**Kick-off: palletizing robot arm with suction gripper**

Fibre cement board plants want a palletizing robot arm with a suction gripper, to replace two people at each stacking station. They run the machines in two shifts and pay for every repair themselves.

What it has to do:
- Carry 260 kg at the tool face, gripper included, out to 3.1 m from the column's centre. Other grippers will follow.
- Handle boards of 2,440 x 1,220 x 8 mm and 33 kg, from stacks that bow by up to 15 mm.
- At 2.2 m out, pick from 0.2 m above the floor and stack to 2 m. Pick and place anywhere round the column.
- Swing round at 100°/s or more. The tool must make six turns either way without unwinding its air and signals.
- Keep the tool face level within 0.2° at any load.
- Drop neither arm nor board when stopped, or when power or air fails.

What it meets:
- Tool face to ISO 9409-1-200-6-M12.
- 400 V three-phase, 29 kW connected; air at 6 bar. The control cabinet is a separate job.
- Cement dust and wet cleaning: IP65.
- Feet within 1 x 1 m, on M20 floor anchors. The complete machine weighs 1,900 kg at most, for a 2 t hall crane.

The plant's own fitters must be able to change any motor without taking the arm apart, and to regrease the gear units without removing covers.

We plan 300 a year at a works cost of 50,000 euros without the cabinet. We are a machine builder with a general machine shop. Our boring head reaches 145 mm deep, and we can't grind gear teeth.

The designer's answer:

**Where the torque goes**

The hard case is 260 kg at 3.1 m. If I put the elbow's motor at the elbow, the shoulder carries the load on the whole distance to the wrist: 260 x 9.81 x 2.53 = 6,450 N m, before any link is counted. The largest drive I can place there is a 38 N m motor on a 218:1 reducer, 38 x 218 x 0.85 = 7,000 N m. That layout loses.

So both arm motors sit at the shoulder, on one axis. The left one turns the lower arm. The right one turns a 450 mm crank, and a drive link behind the lower arm passes its motion to an equal tail on the forearm. The shoulder now feels the load on the lower arm only: 260 x 9.81 x 1.19 = 3,035 N m. With the links I estimate 6,100 N m at the shoulder and 4,400 at the elbow, against 7,000 rated and 17,500 peak at each.

The tool face must stay level. A driven wrist joint would do it, but it adds a motor, a reducer and a servo drive to a 50,000 euro machine, and puts their mass at the far end. Two more parallelograms do it with rods: turret to a bell crank at the elbow, then bell crank to wrist. Four axes remain: waist, two arms and flange.

The lower arm is 1,190 mm and the forearm 1,380. The controller keeps them 160° apart at most, which puts the wrist 2,531 mm from the shoulder. With the shoulder 350 mm ahead of the waist and the flange 220 mm ahead of the wrist, reach is 3,101 mm. Bolted to the floor, the arm would need its forearm 21° above level to top a 2 m stack, out of a range of 22°. A 950 mm pedestal brings that to 19° below level. The pick at 0.2 m then needs the lower arm 81° forward and the forearm 71° down, both in range.

At full reach the crank's lever shrinks to 450 x sin 163° = 132 mm. When the motor's 90 N m brake bites, the drive link sees 90 x 218 / 0.132 = 149 kN. Its end bearings are rated at 320 kN static, the elbow's at 236 and the bearing between crank and lower arm at 440. The link bows about 165 mm off the line of its pins, so its bending stress is still to be worked out. Eighteen M16 hold each output by friction to 33,000 N m; the brake gives 19,600.

**Links**

At 300 a year, sand castings beat weldments: hollow arms, eyes and bosses come in one piece, without welding jigs and stress relief. Base, turret, lower arm, crank, drive link and level link are ductile iron. The forearm is A356 aluminium, about 57 kg. In iron the same shape weighs some 93 kg more, which adds 93 x 9.81 x 1.19 = 1,090 N m and takes the shoulder past its 7,000. Bell crank, rod ends and wrist housing are A356 too.

The upper rod is a steel tube of 38 x 5. Stopping on the brakes presses it with about 29 kN; it buckles at π²EI/L² = 79 kN over 1,380 mm.

The pins at elbow, wrist and link ends run in pairs of taper roller bearings, back to back, sealed on both sides and preloaded by shims, so wear can be taken up. The lower arm's elbow eye is 226 mm wide, beyond our boring head, so it is bored from both sides on reamed locating holes. The forearm's fork is 304 mm across; its bores are roughed on the mill and finished in one pass of a piloted bar.

**A full turn, with a hard stop**

Nine cables and an air hose rise through the waist, so its centre must stay open. The same 38 N m motor therefore stands beside the axis and drives a hollow 37.5:1 reducer through 23 and 92 teeth, 150:1 in all. At 120°/s it runs at 3,000 rpm. The load alone has 260 x 3.1² = 2,500 kg m²; with perhaps 3,600 in all, the 12,000 N m peak reaches 100°/s in half a second. Tooth flanks are ground outside, so I keep to two gear pairs, here and at the wrist, and buy the reducers complete.

A fixed stop can't give a full turn. The turret's lug and its two buffers take 120 mm at 300 mm radius, 23°, and the stop itself another 8°. I let the buffers push a sliding steel dog 84 mm either way before it blocks, which gives ±180°. It runs dry in its groove, and dirt leaves by a hole at each end.

From a clamp in the base, 1.4 m of harness hangs free, so half a turn twists it by about 130° a metre. Along the arm it is gripped by brackets and clips that fix the length of each loop.

**Keeping hold of the board**

The frame is welded from box tube, 2,050 mm long, with eight 125 mm cups on sprung stems. Their 20 mm stroke covers the 15 mm bow. At −30 kPa on a 119 mm lip they hold 8 x 334 = 2,670 N. The fastest swing pulls the board outward with 33 x 2.09² x 3.1 = 450 N, and a start at 12,000 N m with only frame and board, some 2,100 kg m² in all, adds 33 x 3.1 x 12,000 / 2,100 = 585 N across it. Together they make 740 N; at a friction of 0.5 that asks 1,480 N, and the weight 324 more. Seven cups still hold over 2,300 N, and a check valve shuts off an open one.

The ejector's supply valve is open without power, so a stop doesn't release the board. If air fails, a non-return valve keeps the vacuum only until it has leaked away through the porous board.

Frame and board turn with some 50 kg m²; the flange's 490 N m bring them to 260°/s in half a second. Six turns either way rule out a cable loop, so air and signals pass the hollow wrist reducer through a rotary union with slip rings.

**Building and mending it**

The pedestal is welded and its seats milled afterwards. Base, waist and turret follow. Lower arm and crank are joined on the bench and lowered between the turret's cheeks; both reducers go in from outside. Then come forearm, bell crank, links, wrist, rod, harness and frame.

Three motors are identical, and so are both shoulder reducers, which keeps the plant's spares few. The shoulder motors draw straight outward with their input gears; the waist's and the wrist's lift upward. The brake leaves with the motor, so the arm has to be slung first. Each gear room has a nipple and each reducer an outlet for old grease; the waist's is led out through the base's rim.

**Against the memo**

- Reach: met, 3,101 mm. Load: met on torque; the waist bearing's tilting load is to be confirmed with its supplier.
- Pick, stack and placing all round: met, with ±180°. Swing: met, 120°/s. Tool turns: met, 7.5 either way. Bowed stacks: met, 20 mm.
- Level within 0.2°: missed at full load. I estimate 0.18° with frame and board, but with 260 kg a forward lean of 95° would tilt it by up to 0.38°, since the level link's lever shrinks to 83 mm there. The lean therefore ends at 85°; the pick needs 81°, and the lever is still 400 x sin 22° = 150 mm. The tilt is to be worked out anew there and with the forearm 22° up, where the upper rod has the shortest lever, 410 x sin 16° = 113 mm.
- Arm held without power: met, 19,600 N m of brake against 6,100. Board held: met in the fastest swing if the ejector keeps −30 kPa on porous board, which is to be tested; a stop on all brakes from full speed is to be tested. Board held when the air fails: missed, since there is no reservoir; holding time on porous board is to be tested. The inlet needs an air receiver behind a non-return valve, and ahead of that valve a pressure switch that has the board set down. A power cut can stop compressor and arm together, so the receiver must feed the ejector until a fork truck has a pallet under the board; its volume is to be worked out.
- Tool face: met, six M12 and a 12 mm dowel on a 200 mm circle, 125 mm recess. Power: not shown. The motors' ratings alone make 3 x 9 + 2 = 29 kW, the whole limit; with losses and the 24 V supply, the draw is to be worked out and the cabinet must cap it. IP65: to be tested.
- Feet: met, 870 mm square, with four holes each for M20 anchors. Mass: met, 1,608 kg, to be weighed.
- Greasing: no cover has to come off; the reach to the shoulder's outlets, inside the turret, is to be tried. Motor change: the lifts past the links are to be tried on the first machine.
- Two shifts: the life of reducers and bearings and the fatigue of the castings must be worked out from the stacking cycle.
- Cost: not costed; quotes for castings, reducers and motors must be held against the 50,000 euros before release. Rod levelling, shared drives and castings serve it.

Weak spots: the buffers stop a full load from 47°/s at the waist, 68 at the shoulder, 88 at the crank and 52 between the folding arms, not from a runaway at full speed. The cabinet needs a safety-rated watch on speed and position that brakes each below its figure before its buffers are pressed, at the waist before the dog blocks; the braking angles are to be worked out. At the end of the forward lean a brake stop may bend the level link with about 243 x 83 / 150 = 134 MPa, against 320; at 95° it would be 243. The harness bends to about 80 mm radius at the shoulder, so its life needs a test. Thick places in turret, base, lower arm and crank may hide voids, so the first castings are X-rayed.

For the buyer: the model that follows lacks the air receiver with its valve and switch, and the watch on waist and arms. Both hold up its release, and so do the sums still open on tilt, drive link, power draw and service life, and the quotes for its cost.

design.py (build123d, millimetres) builds the pieces and their assembly, and ends with product, the parts list, where each made piece names the folder of its shop programs. Part 1 of 5:

FILE: design.py
"""Four-axis palletizing robot, 260 kg at 3.1 m, on its pedestal, with a suction frame for boards.

Links are drawn in the plane of the arm: X along the link, Y across it, Z along the pins toward the robot's right.
"""
import math
from collections import defaultdict, namedtuple
from contextlib import contextmanager
from functools import cache

from build123d import *


# ---------------------------------------------------------------- axes and pose
SHOULDER = (350, 760)  # ahead of the waist, above the mounting face
LOWER_ARM, FOREARM = 1190, 1380
FLANGE_OUT, FLANGE_DOWN = 220, 250  # from the wrist pivot
CRANK, TAIL_ANGLE = 450, 183  # crank and forearm tail; the tail's angle to the forearm
REAR_LEVER, REAR_ANGLE = 400, 163  # lower levelling loop
FRONT_LEVER, FRONT_ANGLE = 410, 38  # upper levelling loop
DRIVE_PLANE, LEVEL_PLANE = 102, -205  # Z of the drive loop and of the levelling loops
WAIST_POSE, LEAN, PITCH = 90, 19, -12  # waist from its zero, lower arm from upright, forearm from level
WAIST_RANGE, LEAN_RANGE, PITCH_RANGE, FLANGE_RANGE = (-180, 180), (-49, 85), (-118, 22), (-2700, 2700)

# ---------------------------------------------------------------- shop sizes
STOCK, DRAFT = 3, 1.5  # on machined faces of castings; degrees on their walls
SLIP, CLOSE, RUN, PILOT = 0.02, 0.03, 0.05, 0.2  # off a shaft that is pushed in, off a pilot that centres gearing, off a shaft that slides, and off a loose or welded pilot
PRESS, RING_PRESS = 0.06, 0.04  # interference of a taper bearing's cup (R7), and of the crank bearing's outer ring (N7)
EDGE_BREAK, PLASMA_BREAK = 0.5, 1.5  # chamfers on cut edges that a hand meets, and on plasma-cut ones
TOOLING = 7  # reamed holes that locate and hold a casting on its fixture, the same from either side
RING_RAMP = (4, 20)  # depth and angle of the lead-in of a bore that an O-ring enters
ZERO_PIN = TOOLING  # each axis has two reamed holes that take a gauge pin at its zero
Thread = namedtuple("Thread", "pitch core clear head")
METRIC = {3: Thread(0.5, 2.5, 3.4, 5.5), 4: Thread(0.7, 3.3, 4.5, 7), 5: Thread(0.8, 4.2, 5.5, 8.5), 6: Thread(1, 5, 6.6, 10), 8: Thread(1.25, 6.8, 9, 13),
          10: Thread(1.5, 8.5, 11, 16), 12: Thread(1.75, 10.2, 13.5, 18), 16: Thread(2, 14, 17.5, 24), 20: Thread(2.5, 17.5, 22, 30)}
Port = namedtuple("Port", "d pitch core")
G18, G14, M8_FINE, M10_FINE, M12_FINE = Port(9.73, 0.907, 8.8), Port(13.16, 1.337, 11.8), Port(8, 1, TOOLING), Port(10, 1, 9), Port(12, 1, 11)


def polar(radius, angle):
    return radius * math.cos(math.radians(angle)), radius * math.sin(math.radians(angle))


def plus(a, b):
    return a[0] + b[0], a[1] + b[1]


def ring(circle, count, first=0):
    return [polar(circle / 2, first + 360 * k / count) for k in range(count)]


def clusters(circle, count, step):
    """Three groups of holes, one on each post of a reducer's carrier; +x lies between two groups."""
    return [polar(circle / 2, post + step * (k - (count - 1) / 2)) for post in (60, 180, 300) for k in range(count)]


def corners(x, y):
    return [(x, y), (-x, y), (-x, -y), (x, -y)]


def mount(x, y, z, way="+Z", turn=0):
    """A seat whose own z points out of the metal along way."""
    tilt = {"+Z": (0, 0, 0), "-Z": (0, 180, 0), "+Y": (-90, 0, 0), "-Y": (90, 0, 0), "+X": (0, 90, 0), "-X": (0, -90, 0)}[way]
    return Pos(x, y, z) * Rot(*tilt) * Rot(0, 0, turn)


def lift(z):
    return Pos(0, 0, z)


CENTRE, FLIP = [(0, 0)], Rot(0, 180, 0)
REAR_PIN, FRONT_PIN, TAIL_PIN = polar(REAR_LEVER, REAR_ANGLE), polar(FRONT_LEVER, FRONT_ANGLE), polar(CRANK, TAIL_ANGLE)
ANCHOR_PIN = (SHOULDER[0] + REAR_PIN[0], SHOULDER[1] + REAR_PIN[1])

# ---------------------------------------------------------------- drives, as bought
Plug = namedtuple("Plug", "piece d pitch outer length cable")  # power and encoder plugs differ in their thread, so that they can't be swapped
MAIN_PLUG, WRIST_PLUG, ENCODER_PLUG = Plug("Motor plug", 40, 1.5, 46, 96, 16), Plug("Wrist motor plug", 23, 1, 28, 56, 10), Plug("Encoder plug", 17, 1, 22, 46, 8)
Motor = namedtuple("Motor", "square flange length pilot circle screw shaft shaft_length collar key key_height key_length end_screw plug")
MAIN_MOTOR = Motor(180, 18, 320, 114.3, 200, 12, 35, 79, 8, 10, 8, 50, 12, MAIN_PLUG)  # 9 kW, 38 N m
WRIST_MOTOR = Motor(130, 12, 210, 110, 145, 8, 22, 49, 6, 6, 6, 32, 8, WRIST_PLUG)  # 2 kW, 8.3 N m
MOTOR_PILOT, KEY_START = 4, 8
Reducer = namedtuple("Reducer", "length body carrier bore flange flange_from flange_to case_screws case_screw carrier_screws carrier_screw spigot ratio")
WAIST_REDUCER = Reducer(140, 430, 390, 110, 560, 60, 90, ring(520, 24, 7.5), 12, clusters(330, 5, 15), 16, 296, 37.5)
ARM_REDUCER = Reducer(115, 320, 280, 30, 390, 90, 115, ring(360, 24, 7.5), 12, clusters(230, 6, 14), 16, 120, 218)  # its 18 M16 hold 33,000 N m by friction
WRIST_REDUCER = Reducer(61, 190, 168, 50, 226, 21, 39, [polar(104, a) for a in range(45, 316, 30)], 8, clusters(144, 3, 24), 8, 110, 34)
REDUCER_SPIGOT, CASE_RECESS, BOLT_SINK = 5, 296, 25
BONDED_SEAL = (16.7, 24, 1.5)  # under each screw of an arm reducer's carrier, whose heads stand in the grease
WAIST_OUTLET, EXTENSION_HEX, EXTENSION_L = 82, 10, 45  # the waist's grease outlet, under the reducer's output face, and the tube that leads it through the base's rim
CARRIER_DOWEL, DOWEL_D, DOWEL_L, DOWEL_IN = [(115, 0)], 16, 36, 18  # a diamond pin clocks lower arm and crank on their reducers, whose spigots centre them
INPUT_SCREW_Z = 39  # seat of the screw that draws an arm reducer's input gear on to its motor's shaft
Gears = namedtuple("Gears", "module wheel pinion width bore pilot screws screw hub")
WAIST_GEARS = Gears(3, 92, 23, 30, 124, 180, ring(152, 6), 8, 58)
WRIST_GEARS = Gears(2, 77, 33, 18, 56, 92, ring(74, 6), 5, 44)
BACKLASH, GEAR_RECESS, WASHER = 0.1, 3, 5

# ---------------------------------------------------------------- pivots: two taper roller bearings back to back in each eye
Taper = namedtuple("Taper", "name bore outer width cup seal seal_width shim")
B32006, B32008, B30212 = Taper("32006", 30, 55, 17, 13, 40, 7, (22, 30, 1)), Taper("32008", 40, 68, 19, 14.5, 50, 8, (28, 40, 1)), Taper("30212", 60, 110, 23.75, 19, 80, 10, (48, 60, 2))
B33210, B33212 = Taper("33210", 50, 90, 32, 24.5, 65, 10, (40, 50, 1)), B30212._replace(name="33212", width=38, cup=29)
SAME_SEAL = {B33212.name: B30212.name}  # both take the same seal
Pivot = namedtuple("Pivot", "name bearing eye half head far flange thick screws screw draw lap")  # half: of the eye; head, far: to the outsides of the fork; lap: of the sleeve over the pin
LEVEL_PIVOT = Pivot("Level", B32006, 42, 29, 48, 48, 66, 6, ring(54, 3, 90), 5, 8, 12)
# At full reach the crank's lever is 450 x sin 163 = 132, and the drive link carries 33 kN at rest, 133 kN at the drive's peak and 149 kN under the brake.
# Static ratings: 320 kN at each of its ends, 236 kN for the elbow's bearing in line with it, 440 kN for the crank bearing.
DRIVE_PIVOT = Pivot("Drive", B33210, 65, 46, 72, 72, 100, 8, ring(84, 3, 90), 6, 10, 20)
WRIST_PIVOT = Pivot("Wrist", B32008, 60, 84, 163, 118, 100, 8, ring(82, 8, 22.5), 6, 10, 12)
ELBOW_PIVOT = Pivot("Elbow", B33212, 85, 113, 152, 152, 124, 12, ring(104, 6), 8, 10, 0)
BELL_PIVOT = ELBOW_PIVOT._replace(bearing=B30212, half=48)
FORK_PLAY, SHIM_PLAY = 2, 0.1  # the draw screw clamps the sleeve on a shim, which its bore centres; the shim is picked in steps of 0.05 to set the preload
GREASE_CROSS_HOLE = 4  # grease goes from a nipple in the pin to between the bearings, and out under the seals, whose lips look outward
ELBOW_DRAW_SCREWS, ELBOW_PLATE = ring(34, 3, 90), 12
CAP_D, CAP_FLANGE, CAP_DOME, CAP_HEIGHT, CAP_SCREWS = 156, 8, 106, 24, ring(134, 4, 45)

# ---------------------------------------------------------------- pedestal
PEDESTAL, PEDESTAL_H, PEDESTAL_TOP, PEDESTAL_HOLE, PEDESTAL_CORNER = 780, 950, 30, 480, 15
PEDESTAL_SEAT, PEDESTAL_SKIM, PEDESTAL_TOOLING = 100, 2, [*ring(560, 4), *ring(560, 4, 45)]  # the seats of the robot's feet are milled after welding
LEG, LEG_WALL, LEG_AT, RAIL, RAIL_WALL, LOW_RAIL_Z = 140, 6, 310, 100, 5, 170  # walls and the low rails
FOOT, FOOT_T, FOOT_ANCHORS = 250, 20, corners(98, 98)

# ---------------------------------------------------------------- base: z up, the connector box toward -x
BASE_R, BASE_WALL, BASE_BOTTOM, BASE_SEAT, BASE_DECK, BASE_RIM, BASE_H, BASE_TEETH = 312, 22, 4, 185, 42, 198, 215, 24
BASE_BOLT, BASE_FOOT_R, BASE_FOOT_H, BASE_PAD = 275, 46, 52, 84
BASE_BOLTS, BASE_DOWELS, BASE_TOOLING = corners(BASE_BOLT, BASE_BOLT), [(295, 255), (-295, -255)], corners(227, 227)
FLOOR_SEAT, HAND_HOLE, COVER_D, COVER_T, COVER_SCREWS = 16, 380, 440, 3, ring(422, 8, 22.5)  # the base's floor and its cover, reached through the pedestal
COVER_TAPE, PANEL_TAPE, TAPE_SET = (9, 3), (10, 5), 0.7  # foam, width and height, and the share of its height that its rebate leaves
RIM_FACE, RIM_PAD_Z, RIM_PADS, RIM_PAD_HOLES = 317, 174, [(0, 76, 208), (15, 66, 200)], [(0, -20), (0, 0), (0, 20)]  # angle, width and top of the grease outlet's pad and of the calibration pad
BOX_BACK, BOX_HALF, BOX_H, BOX_LEAN, BOX_WALL = 440, 150, 250, 5, 20
PANEL_AT = Pos(-BOX_BACK, 0, BASE_BOTTOM) * Rot(0, BOX_LEAN, 0) * mount(0, 0, 120, "-X", -90)
PANEL, PANEL_T, PANEL_WINDOW, PANEL_SCREWS = (230, 190), 4, (184, 136), [*corners(105, 85), (0, 85), (0, -85)]
POWER_AT, SIGNAL_AT, AIR_AT, EARTH_AT, BOARD_AT, BATTERY_AT = (-68, 0), (68, 0), (22, -52), (-4, -52), (0, 29), (0, -24)
Socket = namedtuple("Socket", "flange cut screws")
POWER_SOCKET, SIGNAL_SOCKET = Socket((43, 140), (35, 112), corners(16, 65)), Socket((43, 113), (35, 86), corners(16, 51.5))  # size 24B and 16B housings
BOARD, BOARD_T, BOARD_HOLES, STANDOFF = (92, 74), 1.6, corners(42, 33), 10
SUPPLY_PLUG, STOP_PLUG, COMMAND_PLUG, BRAKE_PLUGS = (26, -24), (-30, -24), (0, 31), [(x, 8) for x in (-30, -10, 10, 30)]  # on the brake board
# The waist's stop: the turret's buffers push a T-shaped dog along a groove in the post, until its bar meets the groove's end, just beyond 180 degrees either way.
# The bar bears over 130 and is pushed 97 off its line at most, so only a friction of 0.67 would lock it, and it runs dry. A buffer's 140 kN bend the nose with 550 MPa, against 900
POST_AT, POST, POST_H, POST_NOTCH, POST_NOTCH_Z, POST_GROOVE, POST_GROOVE_Z, DIRT_HOLE = 373, (82, 380), 362, 240, 286, 26, 262, 12
DOG_BAR, DOG_W, DOG_H, DOG_TIP, DOG_PLAY, DOG_TRAVEL = 150, 40, 58, 276, 1, 84
GROOVE_L = DOG_BAR + 2 * DOG_TRAVEL
LID, LID_T, LID_SCREWS = (40, 354), 4, [(0, -168), (0, 168)]
SWITCH_SEAT, SWITCH_OUT, SWITCH_L = Pos(-327, 50, BOX_H), 35, 60  # the turret's lug passes 4 over it near one end of the range only
# Protective earth: two screws inside the connector box, a stud on the cover, and a screw each on the post's end and the pedestal's top
BOX_FRONT, BOX_EARTH_Y, BOX_EARTH_Z, COVER_EARTH, POST_EARTH_Z, PEDESTAL_EARTH, TOOTHED_WASHER = 298, 20, 160, (108, -112), 90, (-290, POST_AT), (6.4, 11, 0.7)
HARNESS_CLAMP, CLAMP_BLOCK, CLAMP_BLOCK_SCREWS, CLAMP_AXIS = (150, 245), (32, 50, 106), [(0, -17), (0, 17)], 62  # its radius and angle on the cover
LOOP_R, LOOP_Z = 220, 82  # the harness's loop under the reducer

# ---------------------------------------------------------------- turret: X ahead, Y up from the mounting face
TURRET_BOTTOM = BASE_SEAT + WAIST_REDUCER.flange_to
SKIRT_D, SKIRT_WALL, HUB_D, GEAR_ROOF, TURRET_FLOOR = 490, 14, 384, 356, 378  # hub and gear room
SKIRT_BEAD, SKIRT_BEAD_H = 496, 12
WAIST_GEAR_Y, WAIST_MOTOR_Y, WAIST_MOTOR_ANGLE, PINION_WELL = 310, 393, 208, (92, 289)
MOTOR_LANDS = (176, 27)  # the ring and the bosses that the waist's motor stands on
CHEEK_IN, CHEEK_OUT, CHEEK_R, CHEEK_WEB, CHEEK_PARTING, OUTPUT_FACE = 180, 270, 213, 18, 192, 135
BOWL = [(372, (150, 45, 175), (-60, 180, 45)), (420, (240, 100, 140), (-55, 200, 45)), (480, (330, 158, 100), (-30, 214, 45)), (545, (400, 197, 68), (0, 220, 45))]  # height, front corner, rear corner
BOWL_WALL = 16
RIGHT_CHEEK = [(*SHOULDER, CHEEK_R), -300, (15, 610, 45), (-45, 450, 35), (170, 455, 35), (425, 572, 35)]
LEFT_CHEEK = [(*SHOULDER, CHEEK_R), -45, (30, 785, 40), -700, (-45, 450, 35), (170, 455, 35), (425, 572, 35)]
CHEEK_POCKET = [(-38, 458, 18), (160, 468, 18), (205, 555, 16), (*SHOULDER, -CHEEK_R), (126, 722, 10), (22, 605, 18)]  # on the inside
# Two ribs inside the bowl carry each cheek: its rear rim down to the floor, and its ring on to the front wall
CHEEK_FEET = [[(-110, 370, 8), (-60, 370, 8), (-20, 552, 8), (-42, 552, 8)], [(396, 552, 8), (370, 440, 8), (470, 440, 8), (470, 552, 8)]]
ANCHOR_HORN = [(*ANCHOR_PIN, LEVEL_PIVOT.eye), (25, 745, 35), (105, 775, 40)]
HORN_POCKET = [(20, 620, 16), (80, 620, 16), (104, 778, 16), (36, 816, 16), (8, 796, 16)]  # on the inside
HORN_HEEL = (-40, 30, 700, 755)  # inside the cheek the horn's rear wall ends square, without a feather edge
HATCH_AT, HATCH, HATCH_T, HATCH_WINDOW, HATCH_SCREWS, GROMMET = (75, 520), (130, 130), 3, (90, 90), corners(55, 55), 50
LIFTING_LUGS, LIFTING_LUG, LIFTING_THREAD = [(205, 412), (-100, 400)], (26, 32), 30  # half sizes; for DIN 580 M16 eye bolts, with a collar of 35 and a shank of 27
TURRET_TOOLING, TURRET_DRAINS, WAIST_PORT = [(35, 625), (160, 600), (-30, 460)], [polar(212, a) for a in (-17, -9, 9, 17, 32, 212, 228)], (-30, -110)
TURRET_BRACKET_AT, TURRET_BRACKET_LEAN = (110, 382, 24), 30  # it grips the arm's bundle ahead of the waist's tube
WAIST_ZERO, ZERO_TAB, ARM_ZERO, ZERO_BOSS = 302, (30, 22), 207, 12  # radii of the gauge holes, with the tab and the bosses that carry them
PLATE_FLANGE, PLATE_DOME, PLATE_DOME_H, PLATE_H, PLATE_WALL, PLATE_PORTS = 20, 322, 42, 50, 25, [(0, 128), (0, -128)]
PLATE_SEAT, PLATE_CORNER = MAIN_MOTOR.square / 2 + 2, 34  # half width and corner radius of the motor's seat
PLATE_ROW, PLATE_ROW_PAD = [(30 * k - 75, 108) for k in range(6)], (-88, 88, 84, 119)  # tapped holes above the motor, on a raised pad
PLATE_PAD_H, PLATE_BOSS, PLATE_RIB = 46, 13, 6  # top of that pad and of the ports' bosses; radii of a boss and of the lower one's rib
TUBE_WALL, TUBE_FLANGE, TUBE_FLANGE_T, TUBE_SCREWS = 6, 150, 8, ring(132, 4, 45)  # cable tube through the waist
WAIST_LANES = {"waist power": (-32, 9, 16), "waist encoder": (-32, -9, 8), "shoulder power": (0, 9, 16), "shoulder encoder": (-16, 9, 8), "elbow power": (0, -9, 16), "elbow encoder": (-16, -9, 8),
               "wrist power": (16, -9, 10), "wrist encoder": (16, 9, 7), "air": (32, -9, 10), "tool signals": (32, 9, 6)}  # each cable's place in that tube, and its diameter
# The lower arm's end stops. Its weight gives 23 kN and the drive's peak 66 kN; a buffer takes 140 kN and 1,200 J at half its height,
# which pulls 45 kN on each far screw of the block, against 60 kN of preload. The dowels take the shear
BUFFER_AT, BUFFER_Z, BUFFER_BLOCK, BUFFER_SCREWS, BUFFER_DOWELS, BUFFER_BOSS = 265, -160, (80, 76, 80), corners(26, 24), [(0, -22), (0, 22)], 38
BUFFER_DOWEL_ZONE = 0.015  # position tolerance of those dowels' holes
FRONT_LUG_RIB, FRONT_LUG_RIB_Z = [(185, -73, 6), (266, -67, 6), (224, 33, 6), (202, 30, 6)], (-246, -222)  # it ties the front lug to the cheek's rim
Buffer = namedtuple("Buffer", "d height stud stud_length")
ARM_BUFFER, ELBOW_BUFFER, WAIST_BUFFER = Buffer(80, 40, 12, 25), Buffer(60, 25, 10, 18), Buffer(80, 40, 12, 18)
# The controller slows each axis before its end; the buffers are for a jog with a lost zero and for what the brakes leave.
# With 260 kg at full reach they stop the waist from 47 degrees a second, the shoulder from 68, the crank from 88, and the folding arms from 52.
# Two buffers on the lower arm's back keep the drive loop off its dead centres: the crank's eye meets one with the arms 17.5 degrees apart,
# the drive link's fork the other at 161. Each is x, y and slope
ELBOW_STOPS, ELBOW_STOP_Z = [(422, 68, 0), (680, 60, -20)], 62
# The forearm's own end stops: a pad on the crank's edge and one on its heel meet two buffers on a lug inside the right cheek, one degree beyond the range.
# The drive's peak gives 66 and 89 kN. With a buffer at half its height the pitch is +27.3 or -124.8, and the rod is still free in both forks
CRANK_PAD, HEEL_ANGLE, HEEL_AT, CRANK_PAD_HALF, CRANK_PAD_T, CRANK_PAD_Z = (265, 88), 206, 196, 31, 34, (78, 148)
CRANK_STOP_Z = sum(CRANK_PAD_Z) / 2
STOP_LUG_AT, STOP_LUG_END, STOP_LUG_Y, STOP_LUG_HALF, STOP_LUG_ROOF = 300, 340, 331, 20, (398, 80)  # the waist's lug; top and half width of the thick floor above it

# ---------------------------------------------------------------- links; rows are x, y from, y to, z from, z to
ARM_LEFT, ARM_RIGHT, ARM_FOOT_R, ARM_WALL, ARM_EDGE = -116, 74, 158, 12, 22
ARM_ROWS = [(0, -150, 146, ARM_LEFT, 70), (150, -170, 122, ARM_LEFT, 70), (320, -166, 74, ARM_LEFT, 71), (500, -150, 50, ARM_LEFT, 86),
            (750, -126, 44, ARM_LEFT, 102), (1000, -102, 58, ARM_LEFT, 106), (LOWER_ARM, -76, 74, ARM_LEFT + 10, 106)]
ARM_PANEL = [(400, -100, 22), (1020, -22, 48), (480, -8, 20)]  # shallow recess in the left side
ARM_PAD, ARM_PAD_AT, ARM_PAD_HOLES = (36, 96), (380, -16), corners(9, 18)  # raised, above the buffer block
ARM_WINDOWS = [(502, 70), (790, 70)]  # core holes in the back: x, diameter
ARM_CLIPS, ARM_CLIP_Z, ARM_TOOLING = [(360, 72), (680, 50), (900, 55)], -62, [(345, -130), (378, 22), (1075, -55), (1085, 35)]
FOOT_CLIP_ANGLE, FOOT_CLIP_Z = 115, -92  # the clip on the arm's foot, where the shoulder's loop ends
CRANK_BEARING, CRANK_FLOAT = (110, 170, 45), 2  # 23022-2RS; its inner ring slides on the arm's journal, with this room each way
CRANK_IN, CRANK_HUB, CRANK_HALF, CRANK_WEB = 77, 136, 23, 16
CRANK_OUTLINE = [(0, 0, CRANK_HUB - 4), -1200, (CRANK, 0, DRIVE_PIVOT.eye - 4), -1200]  # between the cheeks
CRANK_TOOLING = [(ARM_ZERO, 0), (335, 0)]  # the first is also the elbow's gauge hole
DRIVE_OUTLINE = [(0, 0, DRIVE_PIVOT.eye), (410, -295, -390), (LOWER_ARM, 0, DRIVE_PIVOT.eye), 2400, (365, -70, 305)]
DRIVE_POCKETS = [[(178, 111, 38), (350, 163, 48)], [(472, 160, 47), (672, 130, 44)], [(782, 108, 42), (1000, 54, 34)]]
DRIVE_HALF, DRIVE_WEB, DRIVE_SLOT = 38, 14, 135
DRIVE_FORKS = [[(0, 0, DRIVE_PIVOT.eye), (140, 93, 66)], [(1020, 56, 54), (LOWER_ARM, 0, DRIVE_PIVOT.eye)]]
LEVEL_OUTLINE = [(0, 0, LEVEL_PIVOT.eye - 3), (430, -138, -318), (LOWER_ARM, 0, LEVEL_PIVOT.eye - 3), 2500, (408, 36, 255)]  # its bow clears the cheek with the buffer pressed
LEVEL_POCKETS = [[(95, 69, 24), (268, 195, 30)], [(368, 231, 32), (438, 235, 34)], [(535, 216, 31), (660, 185, 32)], [(755, 159, 32), (865, 125, 31)], [(958, 94, 28), (1075, 49, 24)]]
LEVEL_HALF, LEVEL_WEB = 26, 12
FOREARM_ROWS = [(TAIL_PIN[0], -76, 30, 72, 132), (-340, -58, 76, 68, 138), (-240, -54, 122, 10, 142), (-140, -52, 168, -112, 145), (-60, -78, 196, -144, 146), (20, -84, 216, -146, 146),
                (120, -38, 232, -146, 146), (230, 30, 236, -143, 143), (360, 56, 218, -134, 134), (680, 12, 156, -110, 110), (930, -32, 110, -96, 96), (1180, -60, 74, -85, 85), (FOREARM, -54, 54, -78, 78)]
FOREARM_WALL, FOREARM_EDGE, EAR_R, EAR_IN = 14, 18, 94, 118
FOREARM_CORE_STEP = 50  # between the sections of its core
FOREARM_HOLES = [(430, 124), (640, 112), (840, 100), (1230, 70)]  # openings underneath: x, diameter
HEAD_BOSSES, HEAD_BOSS_D, HEAD_BOSS_Y, TAIL_HOLES = corners(45, 88), 32, (188, 246), [(-372, 8), (-326, 32)]  # four tapped bosses on the head, and two holes through the tail
FOREARM_INLET, FOREARM_OUTLET, CABLE_HOLE, FOREARM_TOOLING = (30, -30), (1130, 0), 56, [(200, 150), (540, 110), (1050, 25)]
FOREARM_MOUTH = [(0, 0, 100), (-310, -88, 50), (-330, -150, 40), (300, -150, 40), (230, 30, 40)]  # between the ears, clear of the lower arm's swing
MOUTH_RIGHT, EYE_WAY = 110, [(0, 0, 98), (0, -80, 98)]  # the mouth's right side, which is as wide as the ear only on the way of the lower arm's eye
MOUTH_END, MOUTH_END_H, MOUTH_CORNER = (100, 335), 100, 70  # its front end goes square through the lower wall, with wide corners
BRACKET_AT, BRACKET_LEAN, BRACKET, BRACKET_T, BRACKET_SCREWS = (-165, 170, -20), 24, (55, 90, 130), 4, [(32, -25), (32, 25)]
BELL_OUTLINE = [(0, 0, BELL_PIVOT.eye), (*FRONT_PIN, LEVEL_PIVOT.eye), -2400, (*REAR_PIN, LEVEL_PIVOT.eye)]
BELL_POCKET = [(-272, 104, 14), (-250, 58, 14), (-128, 4, 16), (0, 0, -106), (112, 54, 16), (228, 216, 14), -2400]
BELL_HALF, BELL_WEB, BELL_TOOLING = 45, 14, [(-248, 82), (-130, 30), (114, 74), (196, 186), (-10, 135)]
# A stop on the brakes with 260 kg at the top of the forearm's range presses the rod with 29 kN; its steel tube buckles at 80 kN.
ROD_D, ROD_WALL, ROD_END, ROD_NECK, ROD_TIP, ROD_SOCKET, ROD_PIN = 38, 5, 280, 56, 50, 70, 8  # wall, sockets and cross pins

# ---------------------------------------------------------------- wrist: X ahead, Y up from its pivot
FLANGE_D, FLANGE_T, FLANGE_RECESS, FLANGE_RECESS_DEPTH, FLANGE_BORE, FLANGE_SKIRT = 250, 24, 125, 8, 40, 14  # ISO 9409-1-200-6-M12
FLANGE_SCREWS, FLANGE_DOWEL, FLANGE_TOOLING = ring(200, 6, 30), [(100, 0)], ring(200, 2, 60)
WRIST_OUTPUT = FLANGE_T - FLANGE_DOWN
WRIST_BOTTOM = WRIST_OUTPUT + WRIST_REDUCER.flange_to
WRIST_D, WRIST_ROOF, WRIST_DECK, WRIST_GEAR_Y, WRIST_MOTOR_Y, WRIST_MOTOR_ANGLE, WRIST_WELL = 240, -128, -108, -155, -102, 55, (76, -177)
WRIST_CHEEK = [(0, 0, 62), (100, -122, 26), (272, -122, 26), -900, (*FRONT_PIN, LEVEL_PIVOT.eye), -600]
WRIST_POCKET = [(36, -66, 11), (66, -88, 12), (262, -88, 14), (280, 147, 14), (108, 61, 14), (64, 38, 12), (0, 0, -60)]
WRIST_EAR = [(0, 0, 62), (100, -122, 26), (165, -118, 24)]
WRIST_EAR_IN, HORN_BEND, WRIST_WEB, WRIST_DRAFT = 88, (55, 200), 16, 1.1
HORN_LANE = ROD_NECK / 2 + 5  # behind the rod's eye the fork's floor follows its neck, which gives the outer cheek a long root
CHEEK_BOSS, EAR_BOSS, HORN_BOSS = WRIST_PIVOT.flange + 12, WRIST_PIVOT.flange + 6, LEVEL_PIVOT.flange + 4  # diameters of the faced bosses round the pins
WRIST_SEAT, WRIST_CORNER = WRIST_MOTOR.square / 2 + 1, 22  # half width and corner radius of the motor's seat
WRIST_TOOLING, WRIST_DRAINS, WRIST_PORTS = [(x, y) for x in (160, 205, 250) for y in (-50, 20)], [(88, -72), (88, 72)], [(FLANGE_OUT + 46, -50), (FLANGE_OUT - 38, 55)]
WRIST_BRACKET_AT, FLANGE_ZERO = (138, WRIST_DECK + 2), 12  # the harness's last grip, and the height of the flange's gauge hole
WRIST_BLOCK, WRIST_BLOCK_Z, WRIST_ZERO = (FLANGE_OUT - 26, FLANGE_OUT + 26, -180, -104), -170, -162  # the block on the left side, and the height of its gauge hole
WRIST_BLOCK_SCREWS, WRIST_GUSSET = [(-12, 38), (12, 38)], (284, 12, 76)  # above the gauge hole; place, thickness and radius of the web between cheek and hub
WRIST_TUBE_BORE, WRIST_TUBE_TOP, WRIST_TUBE_FLANGE, UNION_THREAD, UNION_D, UNION_H, UNION_SCREW = 30.5, -100, (70, 5), Port(32, 1.5, 30.5), 66, 90, (-52, 0)
WRIST_TUBE_RING, WRIST_TUBE_GROOVE, WRIST_TUBE_PIN = (45, 3), 10, [(28, 0)]  # an O-ring seals the tube in the carrier, and a dowel turns it with the flange
WRIST_SEAL, WRIST_DATUM = (50, 72, 8), 58  # on the tube that takes air and signals through the flange, and the bore above it, from which the motor's pilot is set out

# ---------------------------------------------------------------- suction frame: z up from the tool flange's face
FRAME_L, BEAM, BEAM_WALL, BEAM_AT = 2050, 60, 3, 170
TIE_AT = 975
CROSS_L, CROSS_H, CROSS_AT, CUP_AT = 900, 40, (-915, -305, 305, 915), 400
ADAPTER, ADAPTER_T, ADAPTER_BORE, ADAPTER_CORNER = (540, 420), 15, 100, 20
GUIDE_D, GUIDE_BODY, GUIDE_DROP, GUIDE_TOP, GUIDE_PITCH = 32, 38, 8, 12, 1.5  # the body passes the cross arm's lower wall, and the nut clamps the upper one on its shoulder
STEM_D, STEM_HEAD, STEM_HEAD_H, STEM_THREAD, STEM_THREAD_L, STROKE = 20, 34, 16, 16, 22, 20
STEM_COLLAR = 24  # meets the guide at the end of the stroke
KEY_PIN, KEY_PIN_AT, KEY_FLOOR = 4, 7, 6.8  # a pin in the guide runs in a groove of the stem and keeps the hose elbow aimed
SPRING_D, SPRING_WIRE, SPRING_FITTED, SPRING_FREE, SPRING_COILS = 30, 2, 50, 66, 6
CUP_D, CUP_HEX, CUP_H = 125, 6, 26
STEM_Z = -CROSS_H - GUIDE_DROP - SPRING_FITTED - STEM_HEAD_H
STAND_AT, STAND, STAND_T, STAND_SCREWS = -262, (40, 130, 120), 3, [(22, -45), (22, 45)]
EJECTOR, EJECTOR_Z, EJECTOR_SCREWS = (36, 110, 70), 78, [(-42, 0), (42, 0)]  # ejector, manifold and hoses
MANIFOLD_AT, MANIFOLD, MANIFOLD_PORTS, MANIFOLD_SCREWS = -590, (40, 160, 30), {1: (-50, -30, -10, 10, 30, 50), -1: (-40, 40)}, [(-12, -70), (12, 70)]
HOSE_R, HOSE_LANES, HOSE_TIES = 4.2, (9, 0), (-345, 370, 760)  # the far cups' hoses are tied to the beams' outer sides, clear of the wrist
FLOW_VALVE_L = 24  # one at each outlet of the manifold
SENSOR_AT, SHEET = (225, 0), (2440, 1220, 8)


# ================================================================ shapes that the castings share
def blend(a, b, radius):
    """The circle of that radius that runs smoothly from circle a to circle b."""
    run, to_a, to_b = math.dist(a[:2], b[:2]), abs(radius - a[2]), abs(radius - b[2])
    turn = math.atan2(b[1] - a[1], b[0] - a[0]) + math.copysign(math.acos((run**2 + to_a**2 - to_b**2) / (2 * run * to_a)), radius)
    return a[0] + to_a * math.cos(turn), a[1] + to_a * math.sin(turn), radius


def belt(circles, z=0, inset=0):
    """The outline of a belt laid anticlockwise round circles (x, y, r); a bare radius blends its two neighbours, and a negative radius is hollow."""
    circles = [c if isinstance(c, tuple) else blend(circles[k - 1], circles[(k + 1) % len(circles)], c) for k, c in enumerate(circles)]
    wheels = [(Vector(x, y, z), r - inset) for x, y, r in circles]
    if len(wheels) == 1:
        return Wire([Edge.make_circle(wheels[0][1], Plane(wheels[0][0]))])
    runs, edges = [], []
    for (a, ra), (b, rb) in zip(wheels, wheels[1:] + wheels[:1]):
        share = (ra - rb) / (b - a).length
        angle = math.atan2(b.Y - a.Y, b.X - a.X) - math.acos(share if abs(share) < 1 - 1e-9 else round(share))
        out = Vector(math.cos(angle), math.sin(angle))
        runs.append((a + out * ra, b + out * rb, Vector(-out.Y, out.X)))
    for (start, end, way), (onward, *_) in zip(runs, runs[1:] + runs[:1]):
        edges += ([Edge.make_line(start, end)] if (end - start).length > 0.001 else []) + [Edge.make_tangent_arc(end, way, onward)]
    return Wire(edges)


def oblong(x0, x1, y0, y1, r):
    return [(x1 - r, y0 + r, r), (x1 - r, y1 - r, r), (x0 + r, y1 - r, r), (x0 + r, y0 + r, r)]


def slab(circles, z0, z1, edge=0, parting=None, draft=DRAFT, inset=0):
    """A belt's outline from z0 to z1, drafted both ways from the parting, its free edges rounded."""
    parting = (z0 + z1) / 2 if parting is None else parting
    levels = sorted({z0, z1} | ({parting} if z0 < parting < z1 and draft else set()))
    solid = Solid.make_loft([belt(circles, z, inset + abs(z - parting) * math.tan(math.radians(draft))) for z in levels], ruled=True)
    rims = [e for e in solid.edges() for z in (z0, z1) if z != parting and all(abs((e @ t).Z - z) < 1e-4 for t in (0, 0.5, 1))]
    return solid.fillet(edge, rims) if edge else solid


def boss(x, y, r, z0, z1, parting=None):
    """A round eye on a link, with a little more draft than the link's walls."""
    return slab([(x, y, r)], z0, z1, 2, parting, DRAFT + 0.5)


def drafted(r, rise, draft=DRAFT + 0.5):
    """The diameter of a boss that far from its parting."""
    return 2 * (r - rise * math.tan(math.radians(draft)))


def rod(d, z0, z1, at=Pos(), top=None):
    """A cylinder, or a cone if it has another diameter at the top."""
    return at * (Solid.make_cone(d / 2, top / 2, z1 - z0, Plane.XY.offset(z0)) if top else Solid.make_cylinder(d / 2, z1 - z0, Plane.XY.offset(z0)))


def row_at(rows, x):
    """The row at x, on smooth curves through the given rows that never overshoot them."""
    k = max(0, min(len(rows) - 2, sum(r[0] <= x for r in rows) - 1))
    rate = lambda i, c: (rows[i + 1][c] - rows[i][c]) / (rows[i + 1][0] - rows[i][0])

    def slope(i, c):
        before, after = rate(max(i - 1, 0), c), rate(min(i, len(rows) - 2), c)
        return 2 * before * after / (before + after) if before * after > 0 else 0

    step = rows[k + 1][0] - rows[k][0]
    t = (x - rows[k][0]) / step
    return (x, *((1 + 2 * t) * (1 - t) ** 2 * rows[k][c] + t * t * (3 - 2 * t) * rows[k + 1][c] + step * t * (1 - t) * ((1 - t) * slope(k, c) - t * slope(k + 1, c)) for c in range(1, 5)))


def beam(rows, edge, x0, x1, wall=0, parting=None, step=math.inf):
    """A flowing box section along X with rounded corners, crowned at the parting for draft; with a wall, the room inside it. A step spaces its sections evenly."""
    wires, marks = [], [x0, *(row[0] for row in rows if x0 + 30 < row[0] < x1 - 30), x1]
    spans = [(a, b, max(2, round((b - a) / step))) for a, b in zip(marks, marks[1:])]
    for station in [*(a + (b - a) * k / count for a, b, count in spans for k in range(count)), x1]:
        x, y0, y1, z0, z1 = row_at(rows, station)
        y0, y1, z0, z1, r = y0 + wall, y1 - wall, z0 + wall, z1 - wall, max(edge - wall, 6)
        mid, lean = (z0 + z1) / 2 if parting is None else parting, math.tan(math.radians(DRAFT))
        outline = Wire.make_polygon([(x, y0, mid), (x, y0 + (mid - z0) * lean, z0), (x, y1 - (mid - z0) * lean, z0), (x, y1, mid), (x, y1 - (z1 - mid) * lean, z1), (x, y0 + (z1 - mid) * lean, z1)])
        section = Face(outline)
        wires.append(section.fillet_2d(r, [v for v in section.vertices() if abs(v.Z - mid) > 1]).outer_wire())
    return Solid.make_loft(wires)


def spun(*profile):
    """Revolves (diameter, z) corners about z."""
    return Solid.revolve(Face(Wire.make_polygon([(d / 2, 0, z) for d, z in profile])), 360, Axis.Z)


def remove(*solids):
    add(list(solids), mode=Mode.SUBTRACT)


# ================================================================ machined features
# Each is cut from the piece being built, and noted in CUTS, from which the shop's programs are written.
Cut = namedtuple("Cut", "kind name at spots d depth more")
CUTS, CHIPS = [], []


@contextmanager
def machining():
    """The features listed under it are taken from a casting together."""
    CHIPS.append([])
    yield
    remove(*CHIPS.pop())


def _cut(tool, kind, name, at, spots, d, depth, **more):
    CUTS.append(Cut(kind, name, at, spots, d, depth, more))
    chips = [at * Pos(x, y) * tool for x, y in spots]
    CHIPS[-1].extend(chips) if CHIPS else remove(*chips)


def point_of(d):
    return d / 2 / math.tan(math.radians(59))


def face(name, at, d, inner=0, stock=STOCK, spots=CENTRE):
    """A round pad, machined flat; inner is the hole that it has already."""
    _cut(rod(d, 0, stock + 1), "face", name, at, spots, d, stock, inner=inner)


def bore(name, at, d, depth, cored, fit=True, lead=1):
    """A bore with a flat floor and a lead-in, opened from a cored hole; finished to size if it is a fit, or left to a line bore if fit is None."""
    mouth = [(d, -lead), (d + 2 * lead, 0)] if lead else [(d, 0)]
    _cut(spun((0, -depth), (d, -depth), *mouth, (0, 0)), "bore", name, at, CENTRE, d, depth, cored=cored, fit=fit, lead=lead)


def line_bore(name, at, d, depth):
    """One pass of a boring bar through both cheeks of a fork, whose bores were roughed from either side."""
    CUTS.append(Cut("line_bore", name, at, CENTRE, d, depth, {}))


def funnel(d, depth, angle):
    return spun((0, -depth), (d, -depth), (d + 2 * depth * math.tan(math.radians(angle)), 0), (0, 0))


def ramp(name, at, d, depth, angle=45):
    """A lead-in on a bore that another feature makes."""
    _cut(funnel(d, depth, angle), "ramp", name, at, CENTRE, d, depth, angle=angle, lead=depth)


def rim(name, at, d, centres=CENTRE, size=EDGE_BREAK, narrow=False):
    """Breaks the edge round a face; its outline is a circle of d, or has corners of that diameter about the centres. A narrow face has a wall close by."""
    outline, under = [(x, y, d / 2) for x, y in centres], 0.6 * size
    kept = slab(outline, -size - 2 * under, size, parting=-size - 2 * under, draft=45, inset=-2 * under) if centres[1:] else rod(d + 4 * under, -size - 2 * under, size, top=d - 4 * size)
    _cut(slab(outline, -size - 2 * under, under, draft=0, inset=-under) - kept, "rim", name, at, CENTRE, d, size, centres=centres, under=under, narrow=narrow)


def pocket(name, at, length, width, depth, spots=CENTRE, solid=None):
    """A flat pocket with corners of R10; solid is how much metal stands over its floor, if it was cast hollow."""
    _cut(slab(oblong(-length / 2, length / 2, -width / 2, width / 2, 10), -depth, 1, draft=0), "pocket", name, at, spots, width, depth, length=length, solid=solid or depth)


def spigot(name, at, d, depth, outer, lead=1):
    """A round boss with a lead-in, left by cutting away all round it as far as outer."""
    _cut(spun((d, -depth), (outer, -depth), (outer, 0), (d - 2 * lead, 0), (d, -lead)), "spigot", name, at, CENTRE, d, depth, outer=outer, lead=lead)


def drill(name, at, spots, d, depth, sunk=None, reamed=False, above=0):
    """Drilled or reamed holes; sunk is a counterbore's diameter and depth, above the metal that may stand over the seat."""
    mouth = [(d, -sunk[1]), (sunk[0], -sunk[1]), (sunk[0], above)] if sunk else [(d, above)]
    _cut(spun((0, -depth - point_of(d)), (d, -depth), *mouth, (0, above)), "drill", name, at, spots, d, depth, sunk=sunk, reamed=reamed, above=above)


def tap(name, at, spots, size, depth, above=0):
    """Tapped holes, drilled three pitches deeper; size is a metric thread or a Port."""
    d, pitch, core = size if isinstance(size, Port) else (size, *METRIC[size][:2])
    drilled = depth + 3 * pitch
    _cut(spun((0, -drilled - point_of(core)), (core, -drilled), (core, -depth), (d, -depth), (d, above), (0, above)), "tap", name, at, spots, d, depth, pitch=pitch, core=core, drilled=drilled, above=above)


def groove(name, at, length, width, depth):
    """A straight groove with round ends, from the seat along its x."""
    _cut(slab([(0, 0, width / 2), (length, 0, width / 2)], -depth, 0, draft=0), "groove", name, at, CENTRE, width, depth, length=length)


def seat_depth(pivot):
    return pivot.bearing.seal_width + 1 + pivot.bearing.width


def cone_back(pivot):
    return pivot.half - pivot.bearing.seal_width - 1


def round_core(d, z0, z1):
    """A cored hole; beyond the casting its prints taper into the sand."""
    return spun((0, z0 - 24), (d - 3, z0 - 24), (d, z0 - 2), (d, z1 + 2), (d - 3, z1 + 24), (0, z1 + 24))


def eye_core(pivot, x, y, z):
    return Pos(x, y, z) * round_core(pivot.bearing.outer - 2 * STOCK - 2, -pivot.half - STOCK, pivot.half + STOCK)


def eye_seats(pivot, x, y, z):
    """Both faces of an eye, each with the seat of a bearing cup and its seal."""
    cored = pivot.bearing.outer - 2 * STOCK - 2
    for side, way in ((1, "+Z"), (-1, "-Z")):
        at = mount(x, y, z + side * pivot.half, way)
        face("eye", at, 2 * pivot.eye + 4, cored)
        bore(f"seat of bearing {pivot.bearing.name}", at, pivot.bearing.outer - PRESS, seat_depth(pivot), cored)


def eye_rims(pivot, x, y, z):
    for side, way in SIDES:
        rim("eye", mount(x, y, z + side * pivot.half, way), drafted(pivot.eye, pivot.half))


def fork_core(pivot, at):
    return at * round_core(pivot.bearing.seal - 2 * STOCK, -pivot.far - STOCK, pivot.head + STOCK)


def fork_seats(pivot, at):
    """A fork's bores and the seat of its pin's flange; at is the middle of the eye, z toward the flange."""
    d, head, far, span = pivot.bearing.seal, at * lift(pivot.head), at * lift(-pivot.far) * FLIP, pivot.head + pivot.far
    face("seat of the pin's flange", head, pivot.flange + 22, d - 2 * STOCK)
    if span < 120:
        bore("pin bores, in line", head, d, span - 2, d - 2 * STOCK)
        bore("lead-in for the sleeve", far, d + 1, 3, d - 2 * STOCK, fit=False, lead=0.5)
    else:
        bore("pin bore", head, d, pivot.head - pivot.half - 1, d - 2 * STOCK, fit=None)
        face("far cheek", far, pivot.flange + 22, d - 2 * STOCK)
        bore("sleeve bore", far, d, pivot.far - pivot.half - 1, d - 2 * STOCK, fit=None)
        line_bore("pin and sleeve bores, in line", head, d, span)
    tap("screws of the pin", head, pivot.screws, pivot.screw, 2.4 * pivot.screw)


def tooling_holes(spots, top, bottom, depth):
    """Through both walls of a hollow casting, one from each side."""
    drill("tooling holes", lift(top), spots, TOOLING, depth, reamed=True)
    drill("tooling holes", mount(0, 0, bottom, "-Z"), [(-x, y) for x, y in spots], TOOLING, depth, reamed=True)


def fork_gap(pivot, circles, z):
    return slab(circles, z - pivot.half - FORK_PLAY, z + pivot.half + FORK_PLAY)


def pockets(outlines, web, half, z=0, edge=6):
    """Drafted pockets from both sides, which leave a web."""
    return [slab(o, *sorted((z + side * web / 2, z + side * (half + 1))), edge, z + side * (half + 1), 2 * DRAFT) for o in outlines for side in (1, -1)]


def gear_distance(gears):
    return gears.module * (gears.wheel + gears.pinion) / 2


def motor_seat(motor, at, cored, depth=0, thread=None, lands=None):
    """With lands, only a ring and four bosses stand up to be faced; without a depth, the pilot is bored from behind."""
    face("motor seat", at, lands[0] + 2 if lands else motor.circle + 3 * motor.screw, cored)
    if lands:
        face("bosses of the motor's screws", at, lands[1] + 1, spots=ring(motor.circle, 4, 45))
    if depth:
        bore("motor pilot", at, motor.pilot, depth, cored)
    else:
        ramp("motor pilot", at, motor.pilot, 1)
    tap("motor screws", at, ring(motor.circle, 4, 45), motor.screw, thread or 2 * motor.screw)


# seats that a casting and the parts on it share
WAIST_OUTPUT_AT = mount(0, TURRET_BOTTOM, 0, "-Y", WAIST_MOTOR_ANGLE)
WAIST_AXIS = mount(0, 0, 0, "+Y", -WAIST_MOTOR_ANGLE)
WAIST_MOTOR_AT = WAIST_AXIS * Pos(gear_distance(WAIST_GEARS), 0, WAIST_MOTOR_Y)
WRIST_AXIS = mount(FLANGE_OUT, 0, 0, "+Y", -WRIST_MOTOR_ANGLE)
WRIST_MOTOR_AT = WRIST_AXIS * Pos(gear_distance(WRIST_GEARS), 0, WRIST_MOTOR_Y)
UNION_AT = mount(FLANGE_OUT, WRIST_DECK, 0, "+Y")
SIDES = ((1, "+Z"), (-1, "-Z"))
BRACKET_SEAT = Pos(*BRACKET_AT) * Rot(0, 0, BRACKET_LEAN) * Rot(-90, 0, 0)
WRIST_BRACKET_SEAT = mount(*WRIST_BRACKET_AT, 0, "+Y", 180)
TURRET_BRACKET_SEAT = Pos(*TURRET_BRACKET_AT) * Rot(0, 0, TURRET_BRACKET_LEAN) * Rot(-90, 0, 0)
BUFFER_SEAT = mount(BUFFER_AT, 0, ARM_LEFT - 3, "-Z")
POST_TOP = mount(-POST_AT, 0, POST_H, "+Z", 90)

BOX_EARTH_SEATS = [Pos(-BOX_FRONT, 0, BASE_BOTTOM) * Rot(0, -BOX_LEAN, 0) * mount(0, side * BOX_EARTH_Y, BOX_EARTH_Z, "-X", side * 90) for side in (1, -1)]
POST_EARTH_SEAT = Pos(-POST_AT, -POST[1] / 2, BASE_BOTTOM) * Rot(-DRAFT, 0, 0) * mount(0, 0, POST_EARTH_Z, "-Y", -90)
# The faces of the crank's two pads, each with its y looking out, and the seats of their buffers on the turret.
CRANK_PADS = [Rot(0, 0, HEEL_ANGLE) * Pos(HEEL_AT, 0) * Rot(0, 0, 180), Pos(*CRANK_PAD)]
CRANK_STOPS = [Pos(*SHOULDER) * Rot(0, 0, TAIL_ANGLE + pitch + beyond) * pad * mount(0, ARM_BUFFER.height, CRANK_STOP_Z, "-Y") * Rot(DRAFT, 0, 0) for pad, pitch, beyond in zip(CRANK_PADS, PITCH_RANGE, (-1, 1))]
ZERO_ANGLES = {-1: 90, 1: TAIL_ANGLE}  # of the gauge holes in the left and the right cheek: the lower arm upright, the forearm level


def arm_back(x, y):
    """A place on the back of the lower arm, turned to its slope."""
    slope = (row_at(ARM_ROWS, x + 10)[2] - row_at(ARM_ROWS, x - 10)[2]) / 20
    return Pos(x, y) * Rot(0, 0, round(math.degrees(math.atan(slope))))


def elbow_stop_seat(x, y, slope):
    return Pos(x, y) * Rot(0, 0, slope) * Rot(DRAFT, 0, 0) * mount(0, 0, ELBOW_STOP_Z, "+Y")


# The clips stand on the drafted faces of pads, from the foot upward; a seat's own y runs along the bundle.
CLIP_PADS = [(Rot(0, 0, FOOT_CLIP_ANGLE - 90) * Pos(0, ARM_FOOT_R + 4), FOOT_CLIP_Z), *((arm_back(x, y), ARM_CLIP_Z) for x, y in ARM_CLIPS)]
CLIP_SEATS = [pad * Rot(-DRAFT, 0, 0) * mount(0, 0, z, "+Y", -90) for pad, z in CLIP_PADS]


# ================================================================ base
DOG_WAYS = [("notch", POST_TOP * Pos(0, -POST_GROOVE), POST_NOTCH, 2 * POST_GROOVE, POST_NOTCH_Z), ("groove", POST_TOP, GROOVE_L, POST_GROOVE, POST_GROOVE_Z)]


@cache
def base_skin():
    with BuildPart() as skin:
        add(slab([(0, 0, BASE_R)], BASE_BOTTOM, BASE_RIM, 4, BASE_BOTTOM))
        reach = math.hypot(BASE_BOLT, BASE_BOLT)
        foot = slab([(reach, 0, BASE_FOOT_R), -110, (270, 85, 25), (270, -85, 25), -110], BASE_BOTTOM, BASE_FOOT_H, 8, BASE_BOTTOM, 2 * DRAFT)
        add([Rot(0, 0, 45 + 90 * k) * foot for k in range(4)])
        add([rod(BASE_PAD - 6, -STOCK, BASE_BOTTOM, Pos(x, y), BASE_PAD - 4) for x, y in BASE_BOLTS])
        add([rod(50, BASE_FOOT_H - 1, BASE_FOOT_H + 2 + STOCK, Pos(x, y), 46) for x, y in BASE_BOLTS])
        tooth = slab(oblong(WAIST_REDUCER.flange / 2 + 5, BASE_R - 7, -10, 10, 4), BASE_RIM - 6, BASE_H, 2, BASE_RIM - 6, 2 * DRAFT)
        add([Rot(0, 0, 360 * k / BASE_TEETH) * tooth for k in range(BASE_TEETH)])
        add([Rot(0, 0, angle) * slab(oblong(WAIST_REDUCER.flange / 2 - 10, RIM_FACE, -width / 2, width / 2, 6), RIM_PAD_Z, top, 3, RIM_PAD_Z) for angle, width, top in RIM_PADS])
        box = slab(oblong(-BOX_BACK, -200, -BOX_HALF, BOX_HALF, 34), BASE_BOTTOM, BOX_H, 8, BASE_BOTTOM, BOX_LEAN)
        add([box, slab(oblong(-POST_AT - POST[0] / 2, -POST_AT + POST[0] / 2, -POST[1] / 2, POST[1] / 2, 18), BASE_BOTTOM, POST_H, 3, BASE_BOTTOM)])
        for _, at, length, width, floor in DOG_WAYS:
            remove(at * slab(oblong(-length / 2, length / 2, -width / 2, width / 2, 10), floor + STOCK - POST_H, 1, parting=1, inset=STOCK - 1))
        remove(rod(WAIST_REDUCER.flange + 6, BASE_SEAT + STOCK, POST_H, top=WAIST_REDUCER.flange + 20))
    return skin.part


def panel_window(z0, z1, wider=0):
    w, h = PANEL_WINDOW
    return slab(oblong(-w / 2, w / 2, -h / 2, h / 2, 12), z0, z1, draft=0, inset=-wider)


@cache
def base_room():
    with BuildPart() as room:
        add(slab([(0, 0, BASE_R - BASE_WALL)], -30, BASE_SEAT - BASE_DECK, 12, BASE_BOTTOM))
        add(round_core(WAIST_REDUCER.body - 2 * STOCK, 100, BASE_SEAT + STOCK))
        add(slab(oblong(-BOX_BACK + BOX_WALL, -BOX_FRONT, BOX_WALL - BOX_HALF, BOX_HALF - BOX_WALL, 32), -30, BOX_H - BOX_WALL, 8, BASE_BOTTOM, BOX_LEAN))
        add(slab(oblong(-380, -230, -120, 120, 24), -30, BASE_SEAT - BASE_DECK - 4, 8, BASE_BOTTOM, BOX_LEAN))
        add([PANEL_AT * panel_window(-40, 30), PANEL_AT * panel_window(-TAPE_SET * PANEL_TAPE[1], 30, PANEL_TAPE[0] + 1)])
        floor = slab(oblong(-BOX_BACK - 30, BASE_R, -BASE_R, BASE_R, 10), FLOOR_SEAT + 2, FLOOR_SEAT + 12, draft=0)
        remove(floor + rod(COVER_D + 6, FLOOR_SEAT - STOCK, FLOOR_SEAT + 20) - rod(HAND_HOLE, 0, BASE_SEAT))
    return room.part


def make_base():
    with BuildPart() as base:
        add(base_skin())
        remove(base_room())
        with machining():
            drill("tooling holes", lift(BASE_FOOT_H), BASE_TOOLING, TOOLING, BASE_FOOT_H, reamed=True)
            under, seat = mount(0, 0, 0, "-Z"), lift(BASE_SEAT)
            face("feet", under, BASE_PAD, spots=BASE_BOLTS)
            drill("dowel holes", under, [(-x, y) for x, y in BASE_DOWELS], 12, 22, reamed=True)
            cover = mount(0, 0, FLOOR_SEAT, "-Z")
            face("cover seat", cover, COVER_D + 10, HAND_HOLE)
            bore("rebate for the cover's tape", cover, HAND_HOLE + 2 * COVER_TAPE[0] + 2, TAPE_SET * COVER_TAPE[1], HAND_HOLE, fit=False, lead=0)
            tap("cover screws", cover, COVER_SCREWS, 6, 11)
            face("reducer seat", seat, WAIST_REDUCER.flange + 4, WAIST_REDUCER.body - 2 * STOCK)
            bore("reducer pilot", seat, WAIST_REDUCER.body, BASE_DECK + 1, WAIST_REDUCER.body - 2 * STOCK)
            tap("reducer screws", seat, WAIST_REDUCER.case_screws, 12, 24)
            face("bolt seats", lift(BASE_FOOT_H + 2), 52, spots=BASE_BOLTS)
            drill("bolt holes", lift(BASE_FOOT_H + 2), BASE_BOLTS, METRIC[20].clear, BASE_FOOT_H + 4)
            tap("panel screws", PANEL_AT, PANEL_SCREWS, 6, 11)
            for name, at, length, width, floor in DOG_WAYS:
                pocket(f"{name} of the stop dog", at, length, width, POST_H - floor, solid=STOCK + 1)
            for side, way in ((1, "+Y"), (-1, "-Y")):
                drill("dirt hole", mount(-POST_AT, side * POST[1] / 2, POST_GROOVE_Z + DIRT_HOLE / 2 - 1, way), CENTRE, DIRT_HOLE, (POST[1] - GROOVE_L) / 2 + 2)
            tap("lid screws", POST_TOP * Rot(0, 0, -90), LID_SCREWS, 6, 12)
            drill("gauge hole", lift(BOX_H), [(-WAIST_ZERO, 0)], ZERO_PIN, 12, reamed=True)
            drill("way of the grease outlet", mount(RIM_FACE, 0, TURRET_BOTTOM - WAIST_OUTLET, "+X"), CENTRE, EXTENSION_HEX + 3, RIM_FACE - WAIST_REDUCER.flange / 2)
            tap("calibration pad", Rot(0, 0, RIM_PADS[1][0]) * mount(RIM_FACE, 0, (RIM_PAD_Z + RIM_PADS[1][2]) / 2, "+X"), RIM_PAD_HOLES, 5, 10)
            for at in (*BOX_EARTH_SEATS, POST_EARTH_SEAT):
                tap("earth screw", at, CENTRE, 6, 13)
            tap("waist switch", SWITCH_SEAT, CENTRE, M12_FINE, BOX_WALL + 5)
    return base.part


# ================================================================ turret
def bowl(inset):
    """The turret's bowl, which flares ahead from the skirt to the cheeks; with an inset, the room in it, open at the back."""
    rims = []
    for k, (y, (xf, zf, rf), (xr, zr, rr)) in enumerate(BOWL):
        y, xr = (y + (TURRET_FLOOR - y if k == 0 else 1 if k == len(BOWL) - 1 else 0), xr - 90) if inset else (y, xr)
        front = inset * (1.3 if k else 1)
        rims.append(belt([(xf - front + inset, -zf, rf), (xf - front + inset, zf, rf), (xr, zr, rr), (xr, -zr, rr)], y, inset))
    return Rot(-90, 0, 0) * Solid.make_loft(rims)


def stop_lug(lean, side):
    """The lug of the left cheek that a buffer meets one degree beyond that lean."""
    near, tip = BUFFER_BLOCK[1] / 2 + ARM_BUFFER.height, BUFFER_AT + ARM_BUFFER.d / 2 - 12
    lug = [(182, side * (near + 8), 8), (tip, side * (near + 8), 8), (tip, side * (near + 22), 8), (140, side * (near + 62), 8)]
    return Pos(*SHOULDER) * Rot(0, 0, 90 - lean + side) * slab(lug[::side], -250, ARM_LEFT - 7, 4, BUFFER_Z)


def crank_stop_lug():
    """It carries both of the crank's buffers, and stands on a rib down to the turret's floor."""
    (heel, edge), half, r = CRANK_STOPS, ARM_BUFFER.d / 2, 6
    corner = lambda seat, across, under: (*tuple((seat * Pos(across, 0, -under)).position)[:2], r)
    tip, root = CRANK_STOP_Z - half - 2, CHEEK_OUT - CHEEK_WEB + 2
    shelf = [corner(edge, half - 4, r), corner(edge, half - 4, 28), corner(heel, 10 - half, 14), corner(edge, -3 * half, r)]
    upright = [corner(heel, 4 - half, r), corner(heel, half - 10, r), corner(heel, half - 12, 22), corner(heel, 4 - half, 70)]
    lugs = [slab(outline, tip, root, 2, root, inset=(CRANK_STOP_Z - root) * math.tan(math.radians(DRAFT))) for outline in (shelf, upright)]
    x, y, _ = edge.position
    return [*lugs, slab(oblong(x - 14, x + 16, TURRET_FLOOR - 14, y - 16, 8), tip + 4, root - 1, parting=root - 1) & bowl(BOWL_WALL / 2)]
